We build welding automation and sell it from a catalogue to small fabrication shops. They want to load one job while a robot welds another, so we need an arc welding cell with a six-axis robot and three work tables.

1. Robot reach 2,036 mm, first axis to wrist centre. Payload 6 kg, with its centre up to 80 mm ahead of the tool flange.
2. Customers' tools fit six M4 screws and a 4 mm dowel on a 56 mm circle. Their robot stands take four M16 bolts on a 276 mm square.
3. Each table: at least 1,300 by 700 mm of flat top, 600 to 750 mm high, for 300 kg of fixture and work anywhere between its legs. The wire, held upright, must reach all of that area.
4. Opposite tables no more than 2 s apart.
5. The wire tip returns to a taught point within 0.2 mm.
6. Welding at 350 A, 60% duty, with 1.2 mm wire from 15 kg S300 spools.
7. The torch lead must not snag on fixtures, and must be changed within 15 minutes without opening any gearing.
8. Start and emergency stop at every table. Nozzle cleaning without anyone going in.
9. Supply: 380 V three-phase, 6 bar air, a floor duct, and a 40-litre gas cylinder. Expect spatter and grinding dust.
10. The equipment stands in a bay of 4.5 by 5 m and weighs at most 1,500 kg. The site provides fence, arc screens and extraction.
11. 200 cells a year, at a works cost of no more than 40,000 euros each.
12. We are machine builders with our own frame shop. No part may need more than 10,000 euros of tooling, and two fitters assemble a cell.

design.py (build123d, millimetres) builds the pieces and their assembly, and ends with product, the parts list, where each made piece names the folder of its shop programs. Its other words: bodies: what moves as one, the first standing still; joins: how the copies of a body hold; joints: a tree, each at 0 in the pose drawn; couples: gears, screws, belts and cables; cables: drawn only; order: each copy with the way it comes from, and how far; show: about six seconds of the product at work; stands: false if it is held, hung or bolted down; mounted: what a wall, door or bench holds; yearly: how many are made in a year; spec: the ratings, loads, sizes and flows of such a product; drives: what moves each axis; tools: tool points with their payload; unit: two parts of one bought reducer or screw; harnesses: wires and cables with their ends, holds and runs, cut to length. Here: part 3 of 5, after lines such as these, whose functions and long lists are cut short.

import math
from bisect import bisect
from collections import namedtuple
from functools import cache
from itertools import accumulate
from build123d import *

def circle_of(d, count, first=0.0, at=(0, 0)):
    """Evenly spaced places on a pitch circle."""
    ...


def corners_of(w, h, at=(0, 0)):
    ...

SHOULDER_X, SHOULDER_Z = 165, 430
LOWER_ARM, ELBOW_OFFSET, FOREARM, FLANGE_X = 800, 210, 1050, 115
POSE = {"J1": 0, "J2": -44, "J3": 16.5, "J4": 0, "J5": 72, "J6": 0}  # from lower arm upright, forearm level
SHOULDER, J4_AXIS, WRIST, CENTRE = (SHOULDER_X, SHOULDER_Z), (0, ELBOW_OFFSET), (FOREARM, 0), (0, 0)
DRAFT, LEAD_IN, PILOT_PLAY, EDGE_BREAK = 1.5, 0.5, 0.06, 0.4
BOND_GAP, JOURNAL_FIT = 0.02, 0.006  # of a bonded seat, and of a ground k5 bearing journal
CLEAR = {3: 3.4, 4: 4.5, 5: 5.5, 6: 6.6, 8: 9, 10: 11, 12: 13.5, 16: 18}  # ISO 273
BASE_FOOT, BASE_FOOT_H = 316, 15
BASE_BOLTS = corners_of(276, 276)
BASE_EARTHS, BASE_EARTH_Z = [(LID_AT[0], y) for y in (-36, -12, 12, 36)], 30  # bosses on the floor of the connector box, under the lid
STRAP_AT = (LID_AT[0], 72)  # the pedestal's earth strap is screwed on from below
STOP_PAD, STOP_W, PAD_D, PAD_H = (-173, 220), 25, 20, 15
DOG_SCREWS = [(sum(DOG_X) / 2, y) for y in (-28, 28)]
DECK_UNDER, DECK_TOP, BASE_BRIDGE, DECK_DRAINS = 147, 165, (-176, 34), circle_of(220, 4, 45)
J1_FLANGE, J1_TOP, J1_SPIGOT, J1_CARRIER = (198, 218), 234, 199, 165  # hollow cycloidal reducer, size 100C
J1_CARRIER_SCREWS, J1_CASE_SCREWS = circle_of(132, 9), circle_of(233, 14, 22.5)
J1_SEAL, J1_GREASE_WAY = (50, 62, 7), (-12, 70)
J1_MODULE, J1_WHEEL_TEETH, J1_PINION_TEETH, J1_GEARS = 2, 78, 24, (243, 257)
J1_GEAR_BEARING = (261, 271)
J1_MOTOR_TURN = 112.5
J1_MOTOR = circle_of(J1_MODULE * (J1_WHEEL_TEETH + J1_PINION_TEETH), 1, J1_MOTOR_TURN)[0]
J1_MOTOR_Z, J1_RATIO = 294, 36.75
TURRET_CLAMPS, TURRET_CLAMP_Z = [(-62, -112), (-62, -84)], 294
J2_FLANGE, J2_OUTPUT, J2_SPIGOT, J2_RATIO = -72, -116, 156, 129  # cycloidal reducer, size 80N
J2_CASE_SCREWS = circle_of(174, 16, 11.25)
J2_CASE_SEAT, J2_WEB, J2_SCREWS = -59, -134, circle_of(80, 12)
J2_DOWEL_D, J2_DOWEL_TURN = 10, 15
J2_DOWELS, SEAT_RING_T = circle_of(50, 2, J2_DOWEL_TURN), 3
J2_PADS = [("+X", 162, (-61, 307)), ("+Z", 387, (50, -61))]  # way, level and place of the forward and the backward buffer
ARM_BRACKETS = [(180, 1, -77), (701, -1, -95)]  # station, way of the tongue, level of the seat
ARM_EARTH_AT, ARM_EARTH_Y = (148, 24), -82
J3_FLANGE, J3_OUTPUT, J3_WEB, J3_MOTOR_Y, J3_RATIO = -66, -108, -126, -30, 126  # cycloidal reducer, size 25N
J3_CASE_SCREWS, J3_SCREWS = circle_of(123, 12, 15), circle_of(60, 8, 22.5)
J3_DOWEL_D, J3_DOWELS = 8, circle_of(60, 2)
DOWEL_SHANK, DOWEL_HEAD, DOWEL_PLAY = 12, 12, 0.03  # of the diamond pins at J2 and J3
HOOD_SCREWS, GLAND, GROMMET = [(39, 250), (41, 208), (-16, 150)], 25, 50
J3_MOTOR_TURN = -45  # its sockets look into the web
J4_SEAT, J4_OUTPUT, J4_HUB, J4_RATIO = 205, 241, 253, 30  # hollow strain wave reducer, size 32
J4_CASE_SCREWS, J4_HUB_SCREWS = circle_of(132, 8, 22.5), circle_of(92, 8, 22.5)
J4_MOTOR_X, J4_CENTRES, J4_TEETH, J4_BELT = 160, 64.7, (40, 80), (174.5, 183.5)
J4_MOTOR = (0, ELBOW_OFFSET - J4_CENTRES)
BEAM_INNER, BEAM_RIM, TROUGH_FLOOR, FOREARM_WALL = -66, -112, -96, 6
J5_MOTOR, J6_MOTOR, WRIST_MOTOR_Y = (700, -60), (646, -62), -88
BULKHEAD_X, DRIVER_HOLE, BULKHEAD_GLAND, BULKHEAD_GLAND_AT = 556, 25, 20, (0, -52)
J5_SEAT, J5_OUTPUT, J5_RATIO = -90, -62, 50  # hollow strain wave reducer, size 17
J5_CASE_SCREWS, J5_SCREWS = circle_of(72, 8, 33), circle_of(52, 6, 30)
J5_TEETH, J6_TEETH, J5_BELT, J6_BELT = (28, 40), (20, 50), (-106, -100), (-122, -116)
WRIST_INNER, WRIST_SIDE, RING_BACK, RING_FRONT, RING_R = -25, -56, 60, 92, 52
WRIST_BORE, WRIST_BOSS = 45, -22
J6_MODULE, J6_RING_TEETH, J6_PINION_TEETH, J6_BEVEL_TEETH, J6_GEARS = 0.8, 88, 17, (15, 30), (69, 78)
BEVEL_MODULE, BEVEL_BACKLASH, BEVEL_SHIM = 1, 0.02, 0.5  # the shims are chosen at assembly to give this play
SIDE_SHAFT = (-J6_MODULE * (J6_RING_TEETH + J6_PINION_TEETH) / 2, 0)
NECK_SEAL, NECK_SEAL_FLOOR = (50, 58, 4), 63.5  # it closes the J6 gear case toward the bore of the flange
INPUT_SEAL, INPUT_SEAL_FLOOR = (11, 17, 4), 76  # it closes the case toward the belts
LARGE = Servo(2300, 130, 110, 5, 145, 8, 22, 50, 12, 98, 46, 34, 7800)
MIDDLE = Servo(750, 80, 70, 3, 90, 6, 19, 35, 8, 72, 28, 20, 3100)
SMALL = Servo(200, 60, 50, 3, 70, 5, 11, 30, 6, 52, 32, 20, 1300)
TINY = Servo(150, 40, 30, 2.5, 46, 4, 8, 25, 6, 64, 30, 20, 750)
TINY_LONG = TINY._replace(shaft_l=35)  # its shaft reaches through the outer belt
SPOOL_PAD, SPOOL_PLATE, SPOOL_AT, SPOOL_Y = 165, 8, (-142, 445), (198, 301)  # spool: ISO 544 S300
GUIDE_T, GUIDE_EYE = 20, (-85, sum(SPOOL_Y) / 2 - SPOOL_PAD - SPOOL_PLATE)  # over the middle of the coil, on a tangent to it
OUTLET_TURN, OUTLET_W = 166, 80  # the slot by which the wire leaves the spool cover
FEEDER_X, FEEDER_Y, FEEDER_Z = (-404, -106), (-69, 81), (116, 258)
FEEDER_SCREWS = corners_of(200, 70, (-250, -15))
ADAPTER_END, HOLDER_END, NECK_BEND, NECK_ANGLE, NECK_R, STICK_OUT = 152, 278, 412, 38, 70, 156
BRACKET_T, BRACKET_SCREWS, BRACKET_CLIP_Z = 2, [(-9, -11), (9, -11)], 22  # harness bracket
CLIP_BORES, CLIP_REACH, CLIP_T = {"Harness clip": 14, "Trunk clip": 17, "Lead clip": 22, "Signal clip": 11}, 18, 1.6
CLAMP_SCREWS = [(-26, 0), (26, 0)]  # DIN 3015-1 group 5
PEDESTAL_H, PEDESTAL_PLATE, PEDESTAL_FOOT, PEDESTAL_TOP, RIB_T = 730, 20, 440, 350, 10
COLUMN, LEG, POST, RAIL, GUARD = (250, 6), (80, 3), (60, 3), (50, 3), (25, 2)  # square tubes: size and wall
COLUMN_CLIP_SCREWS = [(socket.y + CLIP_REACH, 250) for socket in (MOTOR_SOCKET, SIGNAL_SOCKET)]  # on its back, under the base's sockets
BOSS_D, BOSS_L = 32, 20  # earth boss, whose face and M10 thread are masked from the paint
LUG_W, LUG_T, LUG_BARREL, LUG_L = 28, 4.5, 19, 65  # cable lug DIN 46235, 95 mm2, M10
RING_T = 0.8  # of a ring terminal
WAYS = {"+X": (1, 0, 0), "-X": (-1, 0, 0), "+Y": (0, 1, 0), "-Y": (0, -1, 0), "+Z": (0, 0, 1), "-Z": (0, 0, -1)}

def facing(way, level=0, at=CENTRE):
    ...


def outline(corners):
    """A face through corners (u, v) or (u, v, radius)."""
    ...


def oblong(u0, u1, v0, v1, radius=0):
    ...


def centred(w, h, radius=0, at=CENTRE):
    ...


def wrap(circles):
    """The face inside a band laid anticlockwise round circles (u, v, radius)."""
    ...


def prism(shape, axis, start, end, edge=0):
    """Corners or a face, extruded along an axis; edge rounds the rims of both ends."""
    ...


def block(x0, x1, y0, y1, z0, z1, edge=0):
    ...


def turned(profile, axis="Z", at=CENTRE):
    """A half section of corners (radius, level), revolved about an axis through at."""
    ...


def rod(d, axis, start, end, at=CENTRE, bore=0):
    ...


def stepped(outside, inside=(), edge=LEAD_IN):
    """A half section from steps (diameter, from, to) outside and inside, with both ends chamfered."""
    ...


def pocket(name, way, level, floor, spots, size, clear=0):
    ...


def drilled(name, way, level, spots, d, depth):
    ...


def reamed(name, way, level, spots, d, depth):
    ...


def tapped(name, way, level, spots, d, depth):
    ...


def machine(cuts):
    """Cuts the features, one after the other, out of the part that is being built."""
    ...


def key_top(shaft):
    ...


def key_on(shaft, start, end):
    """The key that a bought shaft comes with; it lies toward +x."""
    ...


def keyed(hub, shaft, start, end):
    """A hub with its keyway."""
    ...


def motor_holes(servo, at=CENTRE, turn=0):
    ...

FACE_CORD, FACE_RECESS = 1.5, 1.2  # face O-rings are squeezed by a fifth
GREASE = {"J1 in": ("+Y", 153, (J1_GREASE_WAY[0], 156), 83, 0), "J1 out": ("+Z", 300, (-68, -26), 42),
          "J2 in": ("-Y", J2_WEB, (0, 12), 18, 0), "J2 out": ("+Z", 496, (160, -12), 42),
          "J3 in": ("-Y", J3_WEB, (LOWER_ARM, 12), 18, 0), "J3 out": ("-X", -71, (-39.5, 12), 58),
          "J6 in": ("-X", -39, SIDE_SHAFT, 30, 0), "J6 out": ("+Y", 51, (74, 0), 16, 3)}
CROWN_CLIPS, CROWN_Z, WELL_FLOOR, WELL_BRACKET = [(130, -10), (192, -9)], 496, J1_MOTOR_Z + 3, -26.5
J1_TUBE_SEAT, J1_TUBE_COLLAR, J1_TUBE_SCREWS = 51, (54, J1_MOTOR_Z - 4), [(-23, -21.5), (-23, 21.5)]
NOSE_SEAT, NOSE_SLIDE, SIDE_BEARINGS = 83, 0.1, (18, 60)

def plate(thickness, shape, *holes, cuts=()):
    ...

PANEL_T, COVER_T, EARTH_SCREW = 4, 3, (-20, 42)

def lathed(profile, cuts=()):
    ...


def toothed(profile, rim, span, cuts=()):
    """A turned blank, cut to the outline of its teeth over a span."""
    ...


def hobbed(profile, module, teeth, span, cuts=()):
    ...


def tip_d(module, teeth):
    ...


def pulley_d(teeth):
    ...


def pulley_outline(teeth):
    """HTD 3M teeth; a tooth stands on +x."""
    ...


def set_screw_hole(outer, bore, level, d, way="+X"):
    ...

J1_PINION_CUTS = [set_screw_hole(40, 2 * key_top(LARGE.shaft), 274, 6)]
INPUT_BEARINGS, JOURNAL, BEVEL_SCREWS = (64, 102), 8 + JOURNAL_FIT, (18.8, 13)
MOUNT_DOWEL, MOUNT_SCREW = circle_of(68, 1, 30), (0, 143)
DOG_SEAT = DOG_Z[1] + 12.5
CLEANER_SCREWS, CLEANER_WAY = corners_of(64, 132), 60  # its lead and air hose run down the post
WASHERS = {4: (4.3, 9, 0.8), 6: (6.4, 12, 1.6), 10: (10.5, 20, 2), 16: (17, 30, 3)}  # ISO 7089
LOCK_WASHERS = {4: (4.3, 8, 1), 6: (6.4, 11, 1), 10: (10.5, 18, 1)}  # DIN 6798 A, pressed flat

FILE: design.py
def make_nut(d, flats, height):
    with BuildPart() as part:
        with BuildSketch():
            RegularPolygon(flats / 2, 6, major_radius=False)
            Circle(d / 2, mode=Mode.SUBTRACT)
        extrude(amount=height)
    return part.part


GLANDS = {GLAND: (28, 15.2, 8), BULKHEAD_GLAND: (24, 9, 12)}  # thread: flats, bore as tightened, length of the thread


def make_gland_nut(d):
    return make_nut(d, GLANDS[d][0], 4)


def make_cable_gland(d):
    flats, bore, stub = GLANDS[d]
    with BuildPart() as part:
        add(turned([(bore / 2, -stub), (d / 2, -stub), (d / 2, 24, 4), (bore / 2, 24)]))
        with Locations((0, 0, 0), (0, 0, 8), (0, 0, 12)):
            add(make_gland_nut(d))
    return part.part


def make_grommet():
    return lathed(stepped([(GROMMET + 6, -2.5, 0), (GROMMET, 0, COVER_T), (GROMMET + 6, COVER_T, COVER_T + 2.5)], [(GROMMET - 8, -2.5, COVER_T + 2.5)], 1))


def make_blind_grommet():
    return lathed(stepped([(DRIVER_HOLE + 1.5, -2.5, 0), (DRIVER_HOLE, 0, FOREARM_WALL), (DRIVER_HOLE + 6, FOREARM_WALL, FOREARM_WALL + 2.5)], edge=1), [pocket("hollow", "-Z", -2.5, FOREARM_WALL, [CENTRE], DRIVER_HOLE - 6)])


def make_dowel(d, length):
    return lathed(stepped([(d, 0, length)], edge=0.4))


def make_diamond_pin(d):
    """A round shank, and a head that bears on two lands toward y and is relieved toward x."""
    with BuildPart() as part:
        add(turned(stepped([(d, 0, DOWEL_SHANK), (d - DOWEL_PLAY, DOWEL_SHANK, DOWEL_SHANK + DOWEL_HEAD)])))
        with BuildSketch(Plane.XY.offset(DOWEL_SHANK)):
            Circle(d)
            add(outline([(0.42 * d, 0), (0, 0.8 * d), (-0.42 * d, 0), (0, -0.8 * d)]), mode=Mode.SUBTRACT)
        extrude(amount=DOWEL_HEAD, mode=Mode.SUBTRACT)
    return part.part

def make_cable_lug():
    """Its palm lies on z = 0, and its barrel, crimped full of copper, toward +x."""
    with BuildPart() as part:
        add(plate(LUG_T, oblong(-LUG_W / 2, LUG_W, -LUG_W / 2, LUG_W / 2, 8), (10.5, [CENTRE])))
        add(turned([(0, 20), (LUG_BARREL / 2, 20, 4), (LUG_BARREL / 2, LUG_L), (0, LUG_L)], "X", (0, LUG_BARREL / 2 + 0.5)))
    return part.part


def make_stop_pad():
    return lathed([(0, -10), (3, -10), (3, 0), (PAD_D / 2, 0), (PAD_D / 2 - 1, PAD_H, 2), (0, PAD_H)])


CLAMP_H = 42


def make_cable_clamp():
    with BuildPart() as part:
        add(block(-35, 35, -13, 13, 0, CLAMP_H, 2))
        add(rod(22, "Y", -14, 14, (0, CLAMP_H / 2)), mode=Mode.SUBTRACT)
        for side in (-1, 1):  # the seam of its halves
            add(block(side * 35 - 2, side * 35 + 2, -14, 14, CLAMP_H / 2 - 1, CLAMP_H / 2 + 1), mode=Mode.SUBTRACT)
        machine([drilled("screw holes", "+Z", CLAMP_H, CLAMP_SCREWS, CLEAR[6], CLAMP_H)])
    return part.part


def make_socket(socket):
    d = socket.shell
    with BuildPart() as part:
        add(plate(3, centred(socket.flange, socket.flange, 4), (socket.hole, corners_of(socket.square, socket.square))))
        add([rod(socket.barrel, "Z", -14, 0), rod(d, "Z", 0, 20)])
        add(rod(d - 5, "Z", 19, 20), mode=Mode.SUBTRACT)
    return part.part


# Servo motors: flange face at z = 0, shaft toward +z, sockets toward +x
def servo_frame(servo):
    """The square frame, with its corners cut back for the screws."""
    half = servo.flange / 2
    flat = (servo.circle / 2 - servo.screw) * math.sqrt(2) - half
    return [(u * a, v * b, 2) for u, v in ((1, 1), (-1, 1), (-1, -1), (1, -1)) for a, b in ((half, flat), (flat, half))[::u * v]]


def servo_sockets(servo):
    """The mouths of the power and the encoder socket."""
    apart = 32 if servo is LARGE else 16
    return [Vector(servo.flange / 2 + 6, 0, -servo.stator + apart * k) for k in (1.6, 0.6)]


def servo_cuts(servo):
    if servo.flange == TINY.flange:
        return [tapped("flange screws", "+Z", 0, motor_holes(servo), servo.screw, servo.plate)]
    return [drilled("flange screws", "+Z", 0, motor_holes(servo), CLEAR[servo.screw], servo.plate)]


@cache
def make_stator(servo):
    power, signal = servo_sockets(servo)
    reach = (power.Z - signal.Z) / 2
    with BuildPart() as part:
        add(prism(centred(servo.flange, servo.flange, servo.flange / 7), "Z", -servo.plate, 0))
        add(prism(servo_frame(servo), "Z", -servo.stator, -servo.plate))
        add(turned(stepped([(servo.pilot - PILOT_PLAY, -1, servo.pilot_h)])))
        add(block(servo.flange / 2 - 3, power.X, -0.8 * reach, 0.8 * reach, signal.Z - reach, power.Z + reach, 1))
        add(rod(servo.shaft + 0.1, "Z", -servo.stator, servo.pilot_h), mode=Mode.SUBTRACT)
        add(rod(servo.flange / 2 + 1, "Z", 5 - servo.stator, -servo.plate - 5), mode=Mode.SUBTRACT)
        machine(servo_cuts(servo))
    return part.part


@cache
def make_rotor(servo):
    d = servo.shaft - 0.02
    with BuildPart() as part:
        add(turned(stepped([(d, -servo.stator - servo.brake - 8, 6 - servo.stator), (servo.flange / 2, 6 - servo.stator, -servo.plate - 6), (d, -servo.plate - 6, servo.shaft_l)])))
        add(key_on(servo.shaft, 12 if servo in (LARGE, MIDDLE) else 5, servo.shaft_l - 3))
    return part.part


@cache
def make_brake(servo):
    with BuildPart() as part:
        add(prism([(0.97 * x, 0.97 * y, 4) for x, y, _ in servo_frame(servo)], "Z", -servo.stator - servo.brake, -servo.stator, 1))
        add(rod(servo.shaft + 0.1, "Z", -servo.stator - servo.brake, 0), mode=Mode.SUBTRACT)
    return part.part


@cache
def make_encoder(servo):
    top, r = -servo.stator - servo.brake, servo.flange / 4 + 8
    return lathed([(0, top - servo.encoder), (r - 1, top - servo.encoder, 4), (r, top), (servo.shaft / 2 + 1, top), (servo.shaft / 2 + 1, top - 9), (0, top - 9)])


# Reducers: the axis is z, with levels as in the link. The case holds the pin ring or circular spline and the main bearing
def grooved(d, start, end, level):
    """The steps of a spigot with an O-ring groove."""
    return [(d - PILOT_PLAY, start, level - 1.4), (d - 3.2, level - 1.4, level + 1.4), (d - PILOT_PLAY, level + 1.4, end)]


O_RINGS = {"J1": (J1_SPIGOT, 226), "J2": (J2_SPIGOT, 66), "J3": (113, 57)}  # spigot and level
REDUCERS = {
    "J1 case": (stepped([(J1_SPIGOT, 173, J1_FLANGE[0]), (250.5, *J1_FLANGE), *grooved(J1_SPIGOT, J1_FLANGE[1], J1_TOP, O_RINGS["J1"][1])],
                        [(J1_CARRIER + 0.1, 173, 186), (182, 186, 220), (J1_CARRIER + 0.1, 220, J1_TOP)]),
                [drilled("case screws", "+Z", J1_FLANGE[1], J1_CASE_SCREWS, CLEAR[10], 20)]),
    "J1 carrier": (stepped([(J1_CARRIER - PILOT_PLAY, DECK_TOP, 186.1), (180, 186.1, 219.9), (J1_CARRIER, 219.9, J1_TOP)], [(58, DECK_TOP, 222), (66.1, 222, J1_TOP)]),
                   [tapped("carrier screws", "-Z", DECK_TOP, J1_CARRIER_SCREWS, 12, 22), drilled("grease way", "-Z", DECK_TOP, [J1_GREASE_WAY], 6, J1_TOP - DECK_TOP)]),
    "J2 case": (stepped([*grooved(J2_SPIGOT, 60, -J2_FLANGE, O_RINGS["J2"][1]), (189, -J2_FLANGE, 92), (J2_SPIGOT, 92, 110)], [(120.1, 60, 72), (136, 72, 100), (120.1, 100, 110)]),
                [tapped("case screws", "-Z", -J2_FLANGE, J2_CASE_SCREWS, 8, 20)]),
    "J2 carrier": (stepped([(120, 61, 72.1), (134, 72.1, 99.9), (120, 99.9, 111), (100 - PILOT_PLAY, 111, -J2_OUTPUT)], [(20.4, 61, -J2_OUTPUT)]),
                   [tapped("output screws", "+Z", -J2_OUTPUT, J2_SCREWS, 10, 22), reamed("dowels", "+Z", -J2_OUTPUT, J2_DOWELS, J2_DOWEL_D, DOWEL_SHANK), drilled("grease ways", "+Z", -J2_OUTPUT, circle_of(24, 3, 90), 6, 56)]),
    "J3 case": (stepped([*grooved(113, 47, -J3_FLANGE, O_RINGS["J3"][1]), (133, -J3_FLANGE, 82), (113, 82, 102)], [(90.1, 47, 60), (102, 60, 90), (90.1, 90, 102)]),
                [drilled("case screws", "+Z", 82, J3_CASE_SCREWS, CLEAR[5], 16)]),
    "J3 carrier": (stepped([(90, 48, 60.1), (100, 60.1, 89.9), (90, 89.9, 103), (80 - PILOT_PLAY, 103, -J3_OUTPUT)], [(34, 48, 71), (14.4, 71, -J3_OUTPUT)]),
                   [tapped("output screws", "+Z", -J3_OUTPUT, J3_SCREWS, 8, 16), reamed("dowels", "+Z", -J3_OUTPUT, J3_DOWELS, J3_DOWEL_D, DOWEL_SHANK), drilled("grease ways", "+Z", -J3_OUTPUT, circle_of(24, 3, 90), 6, 38)]),
    "J4 case": (stepped([(96, 196, J4_SEAT), (142 - PILOT_PLAY, J4_SEAT, 235)], [(60.1, 196, 210), (112.1, 210, 235)]),
                [drilled("case screws", "+Z", 235, J4_CASE_SCREWS, CLEAR[5], 30)]),
    "J4 output": (stepped([(112, 210.2, J4_OUTPUT), (64 - PILOT_PLAY, J4_OUTPUT, J4_OUTPUT + 3)], [(80.4, 210.2, 230), (52, 230, J4_OUTPUT + 3)]),
                  [tapped("output screws", "+Z", J4_OUTPUT, J4_HUB_SCREWS, 6, 14)]),
    "J4 wave generator": (stepped([(59.98, 174, 212), (80, 212, 228)], [(52, 174, 228)]), []),
    "J5 case": (stepped([(80 - PILOT_PLAY, 67, -J5_SEAT)], [(60.1, 67, 86), (25.1, 86, -J5_SEAT)]), [tapped("case screws", "+Z", -J5_SEAT, J5_CASE_SCREWS, 3, 9)]),
    "J5 output": (stepped([(60 - PILOT_PLAY, -J5_OUTPUT, 85.8)], [(25.2, -J5_OUTPUT, 75), (42.4, 75, 85.8)]), [tapped("output screws", "-Z", -J5_OUTPUT, J5_SCREWS, 4, 9)]),
    "J5 wave generator": (stepped([(24.98, 64, 76), (42, 76, 85), (24.98, 85, 108)],
                                  [(19 + BOND_GAP, 64, 70), (INPUT_SEAL[1], 70, INPUT_SEAL_FLOOR), (15.5, INPUT_SEAL_FLOOR, 102), (19 + BOND_GAP, 102, 108)], 0.3), [])}


def make_reducer_part(name):
    return lathed(*REDUCERS[name])


def make_wave_generator(axis, shaft, start, end):
    with BuildPart() as part:
        add(make_reducer_part(f"{axis} wave generator"))
        add(key_on(shaft, start + 1, end - 1))
    return part.part


def make_j1_centre_gear():
    steps = [(66, 222.2, J1_GEARS[0]), (tip_d(J1_MODULE, J1_WHEEL_TEETH), *J1_GEARS), (65, J1_GEARS[1], J1_GEAR_BEARING[0]), (60 + JOURNAL_FIT, *J1_GEAR_BEARING)]
    return hobbed(stepped(steps, [(53, 222.2, J1_GEAR_BEARING[1])]), J1_MODULE, J1_WHEEL_TEETH, J1_GEARS)


def input_gear_cuts(servo):
    return [set_screw_hole(servo.shaft + 14, 2 * key_top(servo.shaft), 15, 4)]


def make_input_gear(servo, d, end):
    """The keyed input gear that comes with a cycloidal reducer; z as for the motor."""
    with BuildPart() as part:
        add(turned(stepped([(servo.shaft + 14, 8, servo.shaft_l + 5), (d, servo.shaft_l + 5, end)])))
        add(rod(servo.shaft, "Z", 0, servo.shaft_l), mode=Mode.SUBTRACT)
        machine(input_gear_cuts(servo))
    return keyed(part.part, servo.shaft, 0, servo.shaft_l)


MOTOR_PULLEYS = {  # servo, teeth, hub diameter, start of the hub, span of the belt; z as for the motor
    "J4": (SMALL, J4_TEETH[0], 27, 5, [x - J4_MOTOR_X for x in J4_BELT]),
    "J5": (TINY, J5_TEETH[0], 21, 3.5, [WRIST_MOTOR_Y - y for y in J5_BELT[::-1]]),
    "J6": (TINY_LONG, J6_TEETH[0], 21, 19, [WRIST_MOTOR_Y - y for y in J6_BELT[::-1]])}


def motor_pulley_cuts(axis):
    servo, teeth, hub, start, belt = MOTOR_PULLEYS[axis]
    return [set_screw_hole(hub, 2 * key_top(servo.shaft), start + 3.5, servo.screw - 1)]


def make_motor_pulley(axis):
    servo, teeth, hub, start, (z0, z1) = MOTOR_PULLEYS[axis]
    d = pulley_d(teeth)
    steps = [(hub, start, z0 - 1.5), (d + 3, z0 - 1.5, z0 - 0.5), (d, z0 - 0.5, z1 + 0.5), (d + 3, z1 + 0.5, z1 + 1.5)]
    bore = (servo.shaft, start, z1 + 1.5)
    return keyed(toothed(stepped(steps, [bore], 0.3), pulley_outline(teeth), (z0 - 0.5, z1 + 0.5), motor_pulley_cuts(axis)), *bore)


def make_belt(teeth, centres, width):
    with BuildPart() as part:
        with BuildSketch():
            add(wrap([(*at, pulley_d(n) / 2 + 1.2) for at, n in zip(centres, teeth)]))
            add(wrap([(*at, pulley_d(n) / 2 + 0.02) for at, n in zip(centres, teeth)]), mode=Mode.SUBTRACT)
        extrude(amount=width)
    return part.part


BEVELS = {"pinion": (*J6_BEVEL_TEETH, 6, [(7, 16), (7, INPUT_BEARINGS[0] + SIDE_SHAFT[0] - BEVEL_SHIM)], set_screw_hole(14, 6, BEVEL_SCREWS[0], 3)),  # teeth, mate's teeth, bore, hub, set screw
          "wheel": (*J6_BEVEL_TEETH[::-1], 6, [(7, 10.5), (7, SIDE_BEARINGS[0] - BEVEL_SHIM)], set_screw_hole(14, 6, BEVEL_SCREWS[1], 3))}


def make_bevel(which):
    """A straight bevel gear with its apex at the origin."""
    teeth, mate, bore, hub, screw = BEVELS[which]
    m, cone, inner = BEVEL_MODULE, math.atan2(teeth, mate), 0.68
    at = lambda height: (m * teeth / 2 + height * math.cos(cone), m * mate / 2 - height * math.sin(cone))
    back = m * teeth / 2 / math.cos(cone)  # the flanks are involutes on the back cone
    involute = lambda r: math.tan(a := math.acos(min(back * math.cos(math.radians(20)) / r, 1))) - a
    half = lambda r: (math.pi * m - BEVEL_BACKLASH) / (4 * back) + involute(back) - involute(r)
    flank = [(r * math.cos(half(r)) - back, r * math.sin(half(r))) for r in (back + h * m for h in (-1.4, -0.5, -0.25, 0, 0.3, 0.6, 0.95))]  # height and half thickness
    heel = [Vector(at(h)[0], side * w, at(h)[1]) for side in (1, -1) for h, w in flank[::side]]
    r, z = at(-1.25 * m)
    with BuildPart() as part:
        add(turned([(bore / 2, z * inner), (r * inner, z * inner), (r, z), (r, hub[0][1]), *hub, (bore / 2, hub[-1][1])]))
        tooth = Solid.make_loft([Wire.make_polygon([p * k for p in heel]) for k in (inner + 0.01, 0.99)], ruled=True)
        with PolarLocations(0, teeth):
            add(tooth)
        machine([screw])
    return part.part


# Torch: the mount's axis is z with levels from the wrist centre; the nozzle's parts count from the bend of the neck.
# Inside the mount a liner insulates the power tube, and carries two slip rings for the crash switch
POWER_TUBE_CUTS, SWIVEL_FLOOR = [tapped("power pin", "-Z", 134, [CENTRE], 16, 14)], 102
POWER_TUBE, SENSOR_LINER = [(22, 134, 154), (16, 154, 218)], [(36, 134, 137), (27, 137, 157), (21, 157, 218)]
SLIP_RINGS, BRUSHES = {"Inner": (25, 28), "Outer": (30, 33)}, [(0, 13.25), (0, -15.75)]
# Each end of the torch cable is a keyed plug for wire liner, gas, current and the crash switch's pair, whose collar a captive hollow nut draws onto its seat.
# They are 25.4 across, and pass the hood, the grommet and the J4 guide tube.
TORCH_PIN, TORCH_COLLAR, TORCH_TAIL = (13, -14, -8), (18.4, -8, -6), (15, -6, 9)
TORCH_THREAD, TORCH_NUT_FLATS = 20, 22


def make_crash_sensor():
    cuts = [reamed("dowel", "-Z", ADAPTER_END, MOUNT_DOWEL, 4.02, 6), *(drilled("set screw seat", way, side * 20, [MOUNT_SCREW], 6.2, 3) for way, side in (("+Y", 1), ("-Y", -1)))]
    with BuildPart() as part:
        add(lathed(stepped([(38 - PILOT_PLAY, 134, ADAPTER_END), (84, ADAPTER_END, 165), (56, 165, 200), (40, 200, 218)], SENSOR_LINER, 0.3), cuts))
        with PolarLocations(0, 12):  # the screws in its ring
            add(rod(4, "X", 40, 43, (0, 158.5)), mode=Mode.SUBTRACT)
    return part.part


def make_slip_ring(which):
    bore, outer = SLIP_RINGS[which]
    return rod(outer, "Z", 134, 135, bore=bore)


def make_sensor_liner():
    with BuildPart() as part:
        add(turned(stepped(SENSOR_LINER, POWER_TUBE, 0.3)))
        add([make_slip_ring(which) for which in SLIP_RINGS], mode=Mode.SUBTRACT)
    return part.part


def make_power_tube():
    return lathed(stepped([POWER_TUBE[0], (16, 154, HOLDER_END - 19)], [(6, 134, HOLDER_END - 19)], 0.3), POWER_TUBE_CUTS)


def make_swivel_brush():
    return rod(2, "Z", 131, 134)


def make_swivel_sleeve():
    r, collar, barb = (WRIST_BORE + 1.2) / 2, RING_BACK - 2, NECK_SEAL_FLOOR + 0.05
    with BuildPart() as part:
        add(turned([(r + 4, collar - 2), (r + 4, collar), (r, collar), (r, barb), (r + 0.35, barb), (r - 0.2, barb + 0.65), (21, barb + 0.65), (21, 100), (18, 110), (18, 133), (10.05, 133), (10.05, 130),
                    (13, 130), (13, SWIVEL_FLOOR), (19, 98), (19.5, collar - 2, 4)]))
        add(block(-30, WRIST_BOSS + 0.5, -20, 20, collar - 3, barb + 1), mode=Mode.SUBTRACT)  # a flat passes the wrist's boss, and its corners keep the sleeve from turning
        machine([drilled("brush holes", "+Z", 133, BRUSHES, 2, 2)])
    return part.part


def make_swivel_socket():
    with BuildPart() as part:
        add(rod(26, "Z", TORCH_PIN[1] - 1, 0))
        add(torch_socket(), mode=Mode.SUBTRACT)
    return part.part


def torch_socket():
    """The room for a torch plug, its key and its nut."""
    d, tip, seat = TORCH_PIN
    with BuildPart() as room:
        add([rod(d, "Z", tip - 1, 0), rod(TORCH_THREAD, "Z", seat, 0), block(0, d / 2 + 1.4, -2.02, 2.02, tip + 0.5, seat)])
    return room.part


def make_torch_plug():
    d, tip, seat = TORCH_PIN
    with BuildPart() as part:
        add(turned(stepped([TORCH_PIN, TORCH_COLLAR, TORCH_TAIL], [(6, tip, TORCH_TAIL[2])])))
        add(block(d / 2 - 1, d / 2 + 1.2, -2, 2, tip + 1, seat))
    return part.part


def make_torch_nut():
    with BuildPart() as part:
        with BuildSketch(Plane.XY.offset(1)):
            RegularPolygon(TORCH_NUT_FLATS / 2, 6, major_radius=False)
        extrude(amount=5)
        add(rod(TORCH_THREAD, "Z", TORCH_TAIL[1], 1))
        Hole(TORCH_TAIL[0] / 2 + 0.1)
    return part.part


def make_swivel_pin():
    """An 8 mm key, put through the socket before the torch cable is plugged in, screws it home."""
    with BuildPart() as part:
        add(turned(stepped([(25.9, 117.1, 129.9), (20, 129.9, 134), (16, 134, 146)], [(6, 117.1, 146)])))
        with BuildSketch(Plane.XY.offset(117)):
            RegularPolygon(4, 6, major_radius=False)
        extrude(amount=9, mode=Mode.SUBTRACT)
    return part.part


def make_torch_boot():
    return lathed([(28, 165), (43, 165, 2), (43, 182, 3), (39, 186), (39, 194, 3), (35, 199), (32, 218, 3), (20, 218), (20, 200), (28, 200)])


def make_torch_holder():
    with BuildPart() as part:
        add(turned([(8, 218), (29, 218, 1), (29, 228), (24, 260, 3), (17, 262), (16, HOLDER_END, 2), (8, HOLDER_END)]))
        with PolarLocations(29, 10):
            add(rod(8, "Z", 230, 264), mode=Mode.SUBTRACT)
    return part.part


def make_torch_neck():
    turn = math.radians(NECK_ANGLE)
    with BuildPart() as part:
        with BuildLine(Plane.XZ):
            FilletPolyline((HOLDER_END - 19, 0), (NECK_BEND, 0), (NECK_BEND + 47 * math.cos(turn), -47 * math.sin(turn)), radius=NECK_R)
        with BuildSketch(Plane.YZ.offset(HOLDER_END - 19)):
            Circle(8)
            Circle(3, mode=Mode.SUBTRACT)
        sweep()
    return part.part


def make_neck_sleeve():
    return lathed([(3, 47), (10, 47), (12, 52), (12, 62), (3, 62)])


def make_nozzle_seat():
    return lathed(stepped([(26, 62, 80)], [(6, 62, 80)]))


def make_nozzle_insulator():
    return lathed(stepped([(27, 80, 96)], [(6, 80, 96)]))


def make_gas_nozzle():
    return lathed([(10.5, 96), (12.5, 96), (12.5, 112), (9.5, 141), (8, 141), (10.5, 112)])


def make_contact_tip():
    with BuildPart() as part:
        add(turned([(3, 96), (6, 96), (6, 112), (4, 112), (4, 134), (2, 142), (0.6, 142), (0.6, STICK_OUT), (0, STICK_OUT), (0, 108), (3, 108)]))
        add(rod(2.5, "X", -7, 7, (0, 103)), mode=Mode.SUBTRACT)  # gas ports
    return part.part


FEEDER_CUTS = [tapped("feet", "-Z", FEEDER_Z[0], FEEDER_SCREWS, 6, 12)]
FEEDER_OUTLET, FEEDER_INLET = FEEDER_X[1] + 2, -436
FEEDER_SOCKET = (FEEDER_X[1] + 6, 56, 196)
SUPPLY_X, SUPPLY_SOCKET, SUPPLY_GAS = -320, (FEEDER_Y[1] + 24, 228), (FEEDER_Y[1] + 24, 192)  # welding current and gas come in on the far side
WELD_PIN, WELD_LUG, WELD_PLUG_L, WELD_PLUG_TURN = (13, 20), (-14, -10), 80, 120  # bayonet plug to EN 60974-12


def seam_round(axis, level, u0, u1, v0, v1):
    """The groove, 1 wide and 1 deep, where a cover meets a case of that outline."""
    return prism(outline(oblong(u0 - 1, u1 + 1, v0 - 1, v1 + 1)) - outline(oblong(u0 + 1, u1 - 1, v0 + 1, v1 - 1, 3)), axis, level, level + 1)


def screw_heads(way, level, spots, d=8):
    """The pan heads on a bought unit's case."""
    return [facing(way, level, at) * turned([(0, -1), (d / 2, -1), (d / 2, d / 3, d / 4), (d / 6, d / 3), (d / 6, 1), (0, 1)]) for at in spots]


def make_wire_feeder():
    (x0, x1), (y0, y1), (z0, z1) = FEEDER_X, FEEDER_Y, FEEDER_Z
    with BuildPart() as part:
        add(block(x0, x1, y0, y1, z0 + 15, z1, 3))
        add(block(x0 + 6, x1 - 6, y0 + 5, y1 - 5, z0, z0 + 16))
        for x in (x0 + 70, x1 - 110):  # hinges of its door
            add(rod(8, "X", x, x + 40, (y0 + 3.5, z0 + 14)))
        add([block(x, x + 4, y0 + 1, y0 + 6, z0, z0 + 16) for x in range(x0 + 52, x1 - 30, 66)])  # ribs under the door
        add(rod(36, "X", x1 - 1, FEEDER_OUTLET, J4_AXIS))
        add(rod(16, "X", FEEDER_INLET, x0 + 1, J4_AXIS))
        add(rod(14, "X", x1 - 1, FEEDER_SOCKET[0], FEEDER_SOCKET[1:]))
        add(block(SUPPLY_X - 36, SUPPLY_X, y1 - 3, SUPPLY_SOCKET[0] + 22, SUPPLY_GAS[1] - 14, SUPPLY_SOCKET[1] + 22, 2))
        add(facing("+X", SUPPLY_X, SUPPLY_SOCKET) * welding_socket(), mode=Mode.SUBTRACT)
        add(facing("+X", FEEDER_OUTLET, J4_AXIS) * torch_socket(), mode=Mode.SUBTRACT)
        add(seam_round("Y", y0 + 14, x0, x1, z0 + 15, z1), mode=Mode.SUBTRACT)  # of its door
        add(turned(stepped([(22, z1 - 1, z1 + 12)], edge=2), "Z", (x1 - 14, y0 + 34)))  # the knob of its pressure rolls
        machine(FEEDER_CUTS)
    return part.part


def make_welding_plug():
    d, length = WELD_PIN
    with BuildPart() as part:
        add(turned([(0, -length), (d / 2, -length, 1), (d / 2, 0), (17, 0), (17, 40, 20), (11, WELD_PLUG_L), (0, WELD_PLUG_L)]))
        add(block(0, d / 2 + 2, -2, 2, *WELD_LUG))
    return part.part


def welding_socket():
    """The room for a welding plug: its bore, the way in for its lug, and the groove that the lug is turned tight in."""
    d, length = WELD_PIN
    with BuildPart() as room:
        add([rod(d, "Z", -length - 1, 0), rod(d + 5, "Z", WELD_LUG[0] - 0.5, WELD_LUG[1]), block(0, d / 2 + 2.2, -2.2, 2.2, WELD_LUG[0], 0)])
    return room.part


def make_source_terminal():
    with BuildPart() as part:
        add(turned(stepped([(40, 0, TERMINAL_L)], edge=1)))
        add(Pos(0, 0, TERMINAL_L) * welding_socket(), mode=Mode.SUBTRACT)
    return part.part


# Spool holder: the axis is z, with levels as the turret's y
SPINDLE_FOOT = SPOOL_PAD + SPOOL_PLATE
SPINDLE_CUTS = [tapped("spindle bolt", "-Z", SPINDLE_FOOT, [CENTRE], 16, 26)]


def make_spool_spindle():
    return lathed(stepped([(70, SPINDLE_FOOT, 188), (30, 188, 300)]), SPINDLE_CUTS)


def make_spool_hub():
    return lathed(stepped([(80, 193, SPOOL_Y[0]), (50, SPOOL_Y[0], 310)], [(30.1, 193, 310)]))


def make_spool_nut():
    return lathed(stepped([(76, SPOOL_Y[1], 310)], [(50, SPOOL_Y[1], 310)]))


def make_spool():
    y0, y1 = SPOOL_Y
    return lathed(stepped([(300, y0, y0 + 5), (180, y0 + 5, y1 - 5), (300, y1 - 5, y1)], [(51, y0, y1)]))


def make_wire_coil():
    return rod(294, "Z", SPOOL_Y[0] + 5, SPOOL_Y[1] - 5, bore=180)


def make_spool_cover_back():
    return lathed([(15, 188), (158, 188), (158, 204), (155, 204), (155, 191), (15, 191)])


def make_spool_cover():
    with BuildPart() as part:
        add(turned([(158, 187.8), (157.3, 187.1), (158.3, 184), (161, 184), (161, 317, 14), (0, 317), (0, 314), (158, 314, 11)]))
        add(Rot(0, 0, -OUTLET_TURN) * prism(oblong(-OUTLET_W / 2, OUTLET_W / 2, 170, SPOOL_Y[1] - 5, 10), "X", 140, 170), mode=Mode.SUBTRACT)
    return part.part


GUIDE_TOP = 64


def make_wire_guide():
    """A coupling with a bell mouth toward the coil."""
    return lathed([(6.5, -GUIDE_T), (8, -GUIDE_T), (8, 0), (12, 0), (12, 36, 1), (8, 36), (8, GUIDE_TOP, 1), (2, GUIDE_TOP), (2, -6, 20)])


# Units on the rack: each stands on z = 0 with its front at y = 0
CONTROLLER, PENDANT_STOP = (560, 528, 258), (60, 327)


def make_controller():
    w, d, h = CONTROLLER
    with BuildPart() as part:
        add(block(0, w, 0, d, 0, h, 4))
        add([block(325, w - 10, -1, 3, z, z + 4) for z in range(24, 108, 9)], mode=Mode.SUBTRACT)
        add([block(125 + 1.3 * (z - 24), 228, -1, 3, z, z + 4) for z in range(24, 92, 9)], mode=Mode.SUBTRACT)
    return part.part


def make_controller_panel():
    with BuildPart() as part:
        add(block(196, 554, -3, 0, 118, 236))
        add([block(212, 290, -6, -3, 128, 226), block(356, 470, -5, -3, 192, 228), block(456, 550, -5, -3, 122, 162)])  # doors
        add([block(x, x + 1.5, -4, -2, 118, 188) for x in (356, 450)] + [block(356, 452, -4, -2, 186.5, 188)], mode=Mode.SUBTRACT)
    return part.part


def make_hour_meter():
    with BuildPart() as part:
        add(block(372, 422, -10, -3, 124, 180, 1))
        add(block(398, 416, -11, -9, 130, 174), mode=Mode.SUBTRACT)
    return part.part


def make_breaker():
    with BuildPart() as part:
        add(block(22, 52, -10, 0, 180, 230))
        add(block(31, 43, -20, -10, 200, 214))
    return part.part


def make_button(d, height):
    return lathed([(0, 0), (0.35 * d, 0), (0.35 * d, height / 3), (d / 2, height / 3), (d / 2, height, height / 4), (0, height)])


def make_pendant():
    with BuildPart() as part:
        add(prism([(-80, 0, 30), (80, 0, 30), (84, 170, 60), (104, 200, 30), (104, 350, 30), (-104, 350, 30), (-104, 200, 30), (-84, 170, 60)], "Z", 12, 56, 10))
        with Locations((-60, 30), (60, 30), (-80, 320), (80, 320)):
            Cylinder(18, 24, align=(Align.CENTER, Align.CENTER, Align.MIN))
        add([turned(stepped([(44, 14, 60)], edge=6), "Z", (x, 16)) for x in (-64, 64)])  # corner bumpers
        add([rod(44, "Z", 50, 60, PENDANT_STOP, 36), rod(18, "Z", 50, 62, (-PENDANT_STOP[0], PENDANT_STOP[1]))])  # guard of the stop, and teach switch
        add(block(-76, 76, 195, 305, 54, 61), mode=Mode.SUBTRACT)
        with Locations((0, 98, 56)), GridLocations(22, 22, 6, 6):
            Box(16, 16, 3)
    return part.part


def make_pendant_screen():
    return block(-76, 76, 195, 305, 54, 55.5)


def make_pendant_grip(side):
    with BuildPart() as part:
        add(block(87 * side - 17, 87 * side + 17, 40, 175, 6, 48, 10))
        add(make_pendant(), mode=Mode.SUBTRACT)
    return part.part


def make_transformer():
    w, d, low, high = 345, 420, 68, 338
    with BuildPart() as part:
        add(block(0, w, 0, d, low, high, 4))
        add([block(x, x + 50, 20, d - 20, 0, low) for x in (40, w - 90)])
        for z in range(low + 36, high - 50, 19):
            louvre = [(0, z), (-7, z), (0, z + 13)]
            add([prism(louvre, "X", x, x + 105) for x in (36, 204)] + [prism(louvre, "Y", y, y + 105) for y in (60, 255)])
        add(seam_round("Y", 14, 0, w, low, high), mode=Mode.SUBTRACT)  # of the front cover
        add(block(-1, w + 1, -1, 1.5, low + 22, low + 24), mode=Mode.SUBTRACT)  # over the plinth
        add(screw_heads("-X", 0, [(y, z) for y in (24, d - 24) for z in (low + 18, (low + high) / 2, high - 18)]))
    return part.part


SOURCE_W, SOURCE_D, SOURCE_H, TERMINAL_L = 246, 590, 570, 26
TERMINALS_X = (56, 123, 190)
SOURCE_SLOPE = Pos(0, 0, 345) * Rot(-14, 0, 0)


def make_source_case():
    with BuildPart() as part:
        add(block(4, SOURCE_W - 4, 70, SOURCE_D, 76, SOURCE_H - 50))
        add([block(x, x + 36, y, y + 60, 0, 76) for x in (10, SOURCE_W - 46) for y in (80, SOURCE_D - 80)])
        add([block(0, 9, y, y + 75, z, z + 9) for y in (95, 190) for z in range(110, 340, 18)], mode=Mode.SUBTRACT)
        add(screw_heads("-X", 4, [(82, 94), (82, 335), (SOURCE_D - 14, 94), (SOURCE_D - 14, 335), (200, SOURCE_H - 62), (SOURCE_D - 14, SOURCE_H - 62)], 10))
    return part.part


def make_source_hood():
    side = outline([(0, 76, 10), (70, 76, 10), (70, 360, 20), (120, SOURCE_H - 50, 20), (SOURCE_D, SOURCE_H - 50, 10), (SOURCE_D, SOURCE_H, 10), (56, SOURCE_H, 30), (0, 345, 20)])
    seam = outline(oblong(-5, 66, 70, SOURCE_H + 5)) - Face(side.outer_wire().offset_2d(-1.5))
    with BuildPart() as part:
        add(prism(side, "X", 0, SOURCE_W, 7))
        add([prism(seam, "X", x - 1, x + 1) for x in (18, SOURCE_W - 18)], mode=Mode.SUBTRACT)  # between the front and its cheeks
        add(make_source_case(), mode=Mode.SUBTRACT)
        for z in range(172, 312, 23):
            add([block(-1, SOURCE_W + 1, -1, 9, z, z + 9), block(-1, 5, 0, 55, z, z + 9)], mode=Mode.SUBTRACT)
        add([block(24, SOURCE_W - 24, -1, 10, 88, 152), SOURCE_SLOPE * block(28, SOURCE_W - 28, -5, 6, 22, 184)], mode=Mode.SUBTRACT)
    return part.part


def make_source_panel():
    with BuildPart() as part:
        add(block(29, SOURCE_W - 29, 3, 6, 23, 183))
        add([rod(9, "Y", 0, 3, (x, z)) for x in range(53, 200, 28) for z in (45, 95)] + [rod(28, "Y", -12, 3, (190, 150))])
        add([block(x, x + 44, 2, 4.5, 140, 164) for x in (44, 104)], mode=Mode.SUBTRACT)
    return part.part


def make_terminal_flap():
    """It stands open over its terminal."""
    with BuildPart() as part:
        add(turned(stepped([(42, 0, 5)], edge=1), "Z", (0, -29)))
        add(block(-9, 9, -12, 0, 0, 8, 1))
    return part.part


def make_lifting_eye():
    with BuildPart() as part:
        with Locations((0, 0, 26)):
            Torus(16, 4.5, rotation=(90, 0, 0))
        add(rod(20, "Z", 0, 9))
    return part.part


def make_gas_cylinder():
    return lathed([(0, 0), (106, 0, 12), (106, 1160, 260), (72, 1290, 50), (30, 1300), (30, 1312), (0, 1312)])


def make_cylinder_valve():
    with BuildPart() as part:
        add(turned([(0, 1312), (24, 1312), (24, 1362, 4), (8, 1366), (8, 1410), (28, 1410, 3), (28, 1428, 3), (0, 1428)]))
        add(turned(stepped([(44, -150, -95), (20, -95, -60), (32, -60, -15)], edge=2), "X", (0, 1340)))
        add(rod(14, "Z", 1290, 1340, (-122, 0)))
    return part.part


def make_gas_gauge():
    with BuildPart() as part:
        add(rod(12, "X", -165, -150, (0, 1340)))
        add(turned(stepped([(54, -14, 14)], edge=3), "Y", (-186, 1340)))
    return part.part


def make_regulator_knob():
    with BuildPart() as part:
        add(turned(stepped([(16, 1350, 1372), (50, 1372, 1412)], edge=4), "Z", (-134, 0)))
        add(make_cylinder_valve(), mode=Mode.SUBTRACT)
    return part.part


BUTTON_BOX_SCREWS, BUTTONS_X, LEGEND_Y = [(-55, 0), (55, 0)], (-36, 0, 36), 26


def make_button_box():
    with BuildPart() as part:
        add(prism(centred(156, 78, 7), "Z", 0, 56, 2))
        add(prism(outline(centred(160, 82)) - outline(centred(154, 76, 6)), "Z", 40, 41), mode=Mode.SUBTRACT)  # seam of the lid
        add([prism(outline(centred(30, 12, 1, (x, LEGEND_Y))) - outline(centred(26, 8, 0, (x, LEGEND_Y))), "Z", 55, 57.5) for x in BUTTONS_X])  # frames of the legend plates
        machine([drilled("screw wells", "+Z", 56, BUTTON_BOX_SCREWS, 9, 52), drilled("screw holes", "+Z", 4, BUTTON_BOX_SCREWS, CLEAR[3], 4),
                 drilled("lid screws", "+Z", 56, corners_of(138, 60), 7, 3)])
    return part.part


# Torch cleaner: stands on z = 0 over its post
def make_cleaner_body():
    with BuildPart() as part:
        add(plate(8, centred(96, 156, 4), (CLEAR[8], CLEANER_SCREWS)))
        add(block(-46, 44, -56, 56, 8, 342, 3))
        add(seam_round("Y", 50, -46, 44, 9, 342), mode=Mode.SUBTRACT)  # of the back cover
        add(screw_heads("+Y", 56, [(-32, 324), (30, 324), (0, 30)]) + screw_heads("-Y", -56, [(-24, 272), (-24, 288)], 6))
        add([turned(stepped([(14, -72, -55)], edge=1), "Y", (-16, z)) for z in (44, 68)])  # air fittings
        add(block(-10, 30, -57, -50, 268, 312), mode=Mode.SUBTRACT)  # window of the clamp's cylinder
        add(block(40, 200, -50, -38, 40, 262))  # tool plate
        add(prism([(-135, 78), (-50, 78), (-50, 262), (-135, 262, 36)], "X", -4, 122))  # cutter guard
        add(block(4, 114, -136, -128, 86, 226), mode=Mode.SUBTRACT)
        add(block(176, 226, -62, -12, 154, 274, 4))  # spray chamber
        add(screw_heads("-Y", -62, [(188, 170), (214, 170)]) + screw_heads("+Z", 262, [(10, -90), (108, -90)], 10))
        add([block(60, 110, -50, -44, 10, 50), block(60, 110, -88, -44, 10, 14)])  # tray hanger
    return part.part


def make_cutter_block():
    with BuildPart() as part:
        add(prism([(-140, 88), (-128, 88), (-128, 224), (-140, 224, 8)], "X", 0, 50))
        add(rod(10, "Y", -141, -136, (25, 175)), mode=Mode.SUBTRACT)
    return part.part


def make_reamer_motor():
    with BuildPart() as part:
        add(block(108, 172, -38, 26, 236, 336, 5))  # nozzle clamp
        add([block(x, x + 5, -39, -34, 230, 340) for x in (122, 138, 154)], mode=Mode.SUBTRACT)
        add(rod(28, "Z", 290, 337, (140, -6)), mode=Mode.SUBTRACT)
        add(turned(stepped([(20, 60, 110), (42, 110, 240), (15, 240, 320)]), "Z", (140, -6)))
        add([rod(12, "X", 44, 110, (-20, z)) for z in (285, 318)])
    return part.part


def make_catch_tray():
    with BuildPart() as part:
        for wall, mode in ((0, Mode.ADD), (2, Mode.SUBTRACT)):
            loft([Pos(86, -124, z) * outline(centred(w - 2 * wall, d - 2 * wall)) for z, w, d in ((wall - 64, 96, 48), (10, 150, 84))], mode=mode)
    return part.part


# ================================================================ Where each copy stands, in the order of assembly
BASE = Pos(0, 0, PEDESTAL_H) * Rot(0, 0, -90)
TURRET = BASE * Rot(0, 0, POSE["J1"])
SHOULDER_HUB = TURRET * Pos(SHOULDER_X, 0, SHOULDER_Z)
ARM = SHOULDER_HUB * Rot(0, POSE["J2"] - 90, 0)
ARM_END = ARM * Pos(LOWER_ARM, 0, 0)
ELBOW = ARM_END * Rot(0, 90 + POSE["J3"], 0)
GEARCASE = ELBOW * Pos(0, 0, ELBOW_OFFSET)
FORE = GEARCASE * Rot(POSE["J4"], 0, 0)
FORE_END = FORE * Pos(FOREARM, 0, 0)
HAND = FORE_END * Rot(0, POSE["J5"], 0)
TOOL = HAND * Rot(POSE["J6"], 0, 0)
NOZZLE = TOOL * Pos(NECK_BEND, 0, 0) * Rot(0, NECK_ANGLE, 0)
FLOOR = Location()

PLACES, SCREWS, BODIES, JOINS, ORDER = {}, {}, {"cell": []}, [], [[]]


def on(frame, way, level=0, at=CENTRE, turn=0):
    """A place in a frame whose z looks along way."""
    return frame * facing(way, level, at).location * Rot(0, 0, turn)


def point(frame, *at):
    return [round(v, 3) for v in (frame * Pos(*at)).position]


def heading(frame, way):
    return [round(v, 6) for v in (frame * Pos(*WAYS.get(way, way))).position - frame.position]


def place(name, body, *places):
    """Adds copies of a piece to a body and gives their names."""
    first = len(PLACES.setdefault(name, [])) + 1
    PLACES[name] += places
    names = [f"{name}-{first + k}" for k in range(len(places))]
    BODIES.setdefault(body, []).extend(names)
    return names


def put(names, frame=FLOOR, way="+Z", travel=100, path=None):
    moves = {"path": [heading(frame, move) for move in path]} if path else {"from": heading(frame, way), "travel": travel}
    ORDER[-1].append({"put": names, **(moves if ORDER[-1] else {})})
    return names


def fit(name, body, *places, way="+Z", travel=100):
    """Places copies, and puts them in along an axis of their own."""
    return put(place(name, body, *places), places[0], way, travel)


def screw(size, body, frame, way, level, spots, travel=None):
    """Screws whose heads bear at that level and look along way. Cap screws are class 12.9; all screws on the arm get medium thread locker."""
    norm, thread = size.split()
    name = {"ISO4762": "Cap screw", "ISO7380": "Button screw", "ISO4026": "Set screw"}[norm] + " " + thread
    SCREWS[name] = size
    return fit(name, body, *(on(frame, way, level, at) for at in spots), travel=travel or int(size.split("x")[1]) + 2)


def set_screw(size, body, frame, cut, tip):
    """A set screw in its hole, with its point at that radius."""
    return screw(size, body, frame, cut.way, math.copysign(tip + int(size.split("x")[1]), cut.level), cut.spots)


def join(kind, these, those):
    JOINS.extend([a, b, kind] for a, b in zip(these * (len(those) if len(these) == 1 else 1), those * (len(these) if len(those) == 1 else 1)))


def begin():
    """What follows is built aside, up to the next finish."""
    ORDER.append([])


def finish(name, *way, **path):
    steps = ORDER.pop()
    ORDER[-1].append({"group": name, "steps": steps})
    put(["@" + name], *way, **path)


def servo(axis, body, at, travel=80):
    parts = [n for part in ("stator", "brake", "encoder") for n in place(f"{axis} {part}", body, at)]
    return put(parts + place(f"{axis} rotor", f"{axis} rotor", at), at, "-Z", travel)


def bearing(number, outer, inner, housing, shaft, at, way="+Z"):
    """The outer ring is bonded with retaining compound, and the inner ring is pressed on its journal."""
    rings = put(place(f"Outer ring {number}", outer, at) + place(f"Inner ring {number}", inner, at), at, way, 70)
    join("glue", rings[:1], [housing])
    join("press", rings[1:], [shaft])


def clamp(body, at, length, spots=CLAMP_SCREWS, nuts=False):
    fit("Cable clamp", body, at)
    screw(f"ISO4762 M6x{length}", body, at, "+Z", CLAMP_H, spots)
    if nuts:
        fit("Lock nut M6", body, *(on(at, "-Z", -COVER_T, spot) for spot in spots), travel=20)


def face_ring(name, body, at):
    fit(name, body, at * Pos(0, 0, -FACE_RECESS / 2), travel=30)


def grease_plug(port, body, frame, name="Grease plug"):
    fit(name, body, on(frame, *GREASE[port][:3]), travel=20)


def washered(size, body, frame, way, level, spots, travel=None):
    """Screws on plain washers that lie at that level."""
    d = int(size.split("M")[1].split("x")[0])
    fit(f"Washer M{d}", body, *(on(frame, way, level, at) for at in spots), travel=travel or 30)
    screw(size, body, frame, way, level + WASHERS[d][2] * (1 if way[0] == "+" else -1), spots, travel)


def earth_screw(body, at, size="ISO7380 M4x8", travel=None):
    """A ring terminal lies between its head and a serrated washer."""
    d = int(size.split("M")[1].split("x")[0])
    fit("Lock washer" + f" M{d}" * (d != 4), body, at, travel=travel or 30)
    return screw(size, body, at, "+Z", LOCK_WASHERS[d][2] + RING_T, [CENTRE], travel)[0], at


def plug_in(body, socket):
    """A welding plug is pushed in and turned tight."""
    at = socket * Rot(0, 0, -WELD_PLUG_TURN)
    fit("Welding plug", body, at, travel=30)
    ORDER[-1][-1]["turn"] = {"at": point(at, 0, 0, 0), "axis": heading(at, "+Z"), "angle": WELD_PLUG_TURN}


def harness_bracket(at, body="lower arm", name="Harness clip"):
    """A bracket with its rubber-lined clip."""
    clip_at = on(at, "+Y", 2 * BRACKET_T, (CLIP_REACH, BRACKET_CLIP_Z), 180)
    begin()
    bracket = fit("Harness bracket", body, at)
    clip = fit(name, body, clip_at, travel=30)
    screw("ISO7380 M5x10", body, clip_at, "+Z", CLIP_T, [CENTRE])
    fit("Lock nut M5", body, on(clip_at, "-Z", -BRACKET_T), travel=10)
    finish(bracket[0].lower(), at, "+Z", 60)
    screw("ISO7380 M4x8", body, at, "+Z", BRACKET_T, BRACKET_SCREWS)
    return clip[0], clip_at


# ---- Pedestal (MAG fillet welds, as on all the frames)
foot = fit("Pedestal foot", "cell", FLOOR)
column = fit("Pedestal column", "cell", Pos(0, 0, PEDESTAL_PLATE))
ribs = put(place("Pedestal rib", "cell", *(on(Rot(0, 0, 90 * k), "-Y", RIB_T / 2, (COLUMN[0] / 2, PEDESTAL_PLATE)) for k in range(4))))
top = fit("Pedestal top", "cell", Pos(0, 0, PEDESTAL_H - PEDESTAL_PLATE))
boss = fit("Earth boss", "cell", on(BASE, "-X", -COLUMN[0] / 2, (STRAP_AT[1], -110), -90))
join("weld", column, foot + top + ribs + boss)
join("weld", ribs + ribs, foot * 4 + top * 4)
seats = [on(PLACES["Pedestal column"][0], "+Y", COLUMN[0] / 2, at, 180) for at in COLUMN_CLIP_SCREWS]
COLUMN_CLIPS = [(fit(name, "cell", at)[0], at) for name, at in zip(("Lead clip", "Signal clip"), seats)]
screw("ISO7380 M5x8", "cell", PLACES["Pedestal column"][0], "+Y", COLUMN[0] / 2 + CLIP_T, COLUMN_CLIP_SCREWS)

# ---- J1: the reducer's carrier stands on the base; its case turns with the turret
begin()
fit("Turret", "turret", TURRET)
join("press", fit("J1 seal tube", "turret", TURRET, travel=240), ["Turret-1"])  # the bare turret lies on a hollow anvil in its gear room
begin()  # the centre gear comes loose with the reducer: it takes its bearing on the press, and the outer ring then slides into the turret
fit("J1 centre gear", "J1 gear", TURRET * Rot(0, 0, J1_MOTOR_TURN))
bearing("6812", "turret", "J1 gear", "Turret-1", "J1 centre gear-1", on(TURRET, "+Z", J1_GEAR_BEARING[0]))
finish("J1 centre gear", TURRET, "-Z", 140)
begin()
put(place("J1 case", "turret", TURRET) + place("J1 carrier", "cell", BASE))
ORDER[-1].append({"put": place("J1 O-ring", "turret", on(TURRET, "+Z", O_RINGS["J1"][1])), "in_place": "opened"})  # O-rings are stretched on
finish("J1 reducer", TURRET, "-Z")
screw("ISO4762 M10x35", "turret", TURRET, "-Z", J1_FLANGE[0], J1_CASE_SCREWS)
begin()
fit("Base", "cell", BASE)
join("press", fit("J1 lip seal", "cell", on(BASE, "-Z", DECK_TOP - 1), way="-Z"), ["Base-1"])  # its lip looks up, toward the grease
face_ring("Port O-ring", "cell", on(BASE, "+Z", DECK_TOP, J1_GREASE_WAY))
grease_plug("J1 in", "cell", BASE, "Taper plug")
face_ring("Carrier O-ring", "cell", on(BASE, "+Z", DECK_TOP))
finish("base", BASE, "-Z")
screw("ISO4762 M12x35", "cell", BASE, "-Z", DECK_UNDER, J1_CARRIER_SCREWS, 200)
finish("waist")
for x, y in BASE_BOLTS:
    put(place("Washer M16", "cell", on(BASE, "+Z", BASE_FOOT_H, (x, y))), BASE, path=[(0, 0, 5), (0, y, 0)])
screw("ISO4762 M16x35", "cell", BASE, "+Z", BASE_FOOT_H + 3, BASE_BOLTS)
# The earth screws, each with the place of its terminal, whose wire leaves along x
EARTHS = {name: earth_screw("cell", on(BASE, "+Z", BASE_EARTH_Z, at), travel=170) for name, at in zip(("panel bond", "J1 earth", "J2 earth", "main earth"), BASE_EARTHS)}
EARTHS["base strap"] = earth_screw("cell", on(BASE, "-Z", 0, STRAP_AT), "ISO4762 M6x12")
EARTHS["pedestal strap"] = earth_screw("cell", PLACES["Earth boss"][0] * Pos(0, 0, BOSS_L), "ISO4762 M10x20")
join("press", fit("J1 guide tube", "turret", TURRET, travel=240), ["J1 seal tube-1"])
screw("ISO7380 M4x10", "turret", TURRET, "+Z", WELL_FLOOR, J1_TUBE_SCREWS)  # their heads hold the tube's collar down
LEAD_CLIP = harness_bracket(on(TURRET, "+Z", WELL_FLOOR, (WELL_BRACKET, 0), -90), "turret", "Lead clip")
put(place("Stop block", "turret", TURRET), TURRET, "+X")
screw("ISO4762 M12x25", "turret", TURRET, "-Z", DOG_SEAT, DOG_SCREWS, 70)
fit("Stop pad", "cell", on(BASE, "+Y", STOP_W / 2, STOP_PAD), travel=20)
fit("Stop pad", "cell", on(BASE, "-Y", -STOP_W / 2, STOP_PAD), travel=20)
for pad in J2_PADS:
    fit("Stop pad", "turret", on(TURRET, *pad), travel=20)
MOTORS = {"J1": (LARGE, on(TURRET, "-Z", J1_MOTOR_Z, J1_MOTOR, 180)), "J2": (LARGE, on(SHOULDER_HUB, "-Y", turn=-90)),
          "J3": (MIDDLE, on(ELBOW, "-Y", J3_MOTOR_Y, turn=-J3_MOTOR_TURN)), "J4": (SMALL, on(ELBOW, "+X", J4_MOTOR_X, J4_MOTOR, 180)),
          "J5": (TINY, on(FORE, "-Y", WRIST_MOTOR_Y, J5_MOTOR, -90)), "J6": (TINY_LONG, on(FORE, "-Y", WRIST_MOTOR_Y, J6_MOTOR, 180))}
face_ring("Large motor O-ring", "turret", on(TURRET, "+Z", J1_MOTOR_Z, J1_MOTOR))
begin()
servo("J1", "turret", MOTORS["J1"][1])
pinion_at = on(TURRET, "+Z", 0, J1_MOTOR, 180)
fit("J1 pinion", "J1 rotor", pinion_at, way="-Z")
set_screw("ISO4026 M6x6", "J1 rotor", pinion_at, J1_PINION_CUTS[0], key_top(LARGE.shaft))
finish("J1 motor")
screw("ISO4762 M8x25", "turret", TURRET, "+Z", J1_MOTOR_Z + LARGE.plate, motor_holes(LARGE, J1_MOTOR))
grease_plug("J1 out", "turret", TURRET)
for at in TURRET_CLAMPS:
    clamp("turret", on(TURRET, "+Z", TURRET_CLAMP_Z, at), 50)

# ---- J2 and the lower arm
begin()
put(place("J2 case", "turret", on(SHOULDER_HUB, "-Y")) + place("J2 carrier", "lower arm", on(ARM, "-Y")))
ORDER[-1].append({"put": place("J2 O-ring", "turret", on(SHOULDER_HUB, "-Y", -O_RINGS["J2"][1])), "in_place": "opened"})
finish("J2 reducer", TURRET, "-Y")
screw("ISO4762 M8x35", "turret", SHOULDER_HUB, "+Y", -51, J2_CASE_SCREWS, 100)


def geared_motor(axis, body, ring, travel):
    motor, at = MOTORS[axis]
    face_ring(ring, body, on(at, "-Z"))
    begin()
    servo(axis, body, at)
    fit(f"{axis} input gear", f"{axis} rotor", at)
    set_screw("ISO4026 M4x5", f"{axis} rotor", at, input_gear_cuts(motor)[0], key_top(motor.shaft))
    finish(f"{axis} motor", at, "-Z", travel)


geared_motor("J2", "turret", "Large motor O-ring", 120)
screw("ISO4762 M8x25", "turret", SHOULDER_HUB, "+Y", LARGE.plate, motor_holes(LARGE))
CROWN = [on(TURRET, "+Z", CROWN_Z, at, turn) for at, turn in zip(CROWN_CLIPS, (-90, -58))]
TURRET_CLIPS = [(fit(name, "turret", at)[0], at) for name, at in zip(("Trunk clip", "Harness clip"), CROWN)]
screw("ISO7380 M5x8", "turret", TURRET, "+Z", CROWN_Z + CLIP_T, CROWN_CLIPS)
grease_plug("J2 out", "turret", TURRET)
# At J2 and J3 the output's pilot centres the arm; the diamond pins, set with their reliefs toward the axis, clock it
join("press", fit("J2 dowel", "lower arm", *(on(ARM, "-Y", J2_OUTPUT + DOWEL_SHANK, at, J2_DOWEL_TURN) for at in J2_DOWELS)), ["J2 carrier-1"])
begin()
fit("Lower arm", "lower arm", ARM)
for hub, level in ((ARM, J2_OUTPUT), (ARM_END, J3_OUTPUT)):
    face_ring("Output O-ring", "lower arm", on(hub, "+Y", level))
ARM_CLIPS = [harness_bracket(on(ARM, "+Y", level, (x, 0), -90 * way)) for x, way, level in ARM_BRACKETS]
EARTHS["lower arm earth"] = earth_screw("lower arm", on(ARM, "+Y", ARM_EARTH_Y, ARM_EARTH_AT, -90))
finish("lower arm", ARM, "-Y")
fit("J2 seat ring", "lower arm", on(ARM, "-Y", J2_WEB))
screw("ISO4762 M10x40", "lower arm", ARM, "-Y", J2_WEB - SEAT_RING_T, J2_SCREWS, 80)  # they grip 2,700 N m against a peak of 1,960, and the dowels' lands take 300 more
grease_plug("J2 in", "lower arm", ARM)

# ---- Elbow housing with the J3 and J4 drives
begin()
fit("Elbow housing", "elbow", ELBOW)
begin()
put(place("J3 case", "elbow", on(ELBOW, "-Y")) + place("J3 carrier", "lower arm", on(ARM_END, "-Y")))
ORDER[-1].append({"put": place("J3 O-ring", "elbow", on(ELBOW, "-Y", -O_RINGS["J3"][1])), "in_place": "opened"})
finish("J3 reducer", ELBOW, "-Y")
screw("ISO4762 M5x25", "elbow", ELBOW, "-Y", -82, J3_CASE_SCREWS, 50)
join("press", fit("J3 dowel", "lower arm", *(on(ARM_END, "-Y", J3_OUTPUT + DOWEL_SHANK, at) for at in J3_DOWELS)), ["J3 carrier-1"])
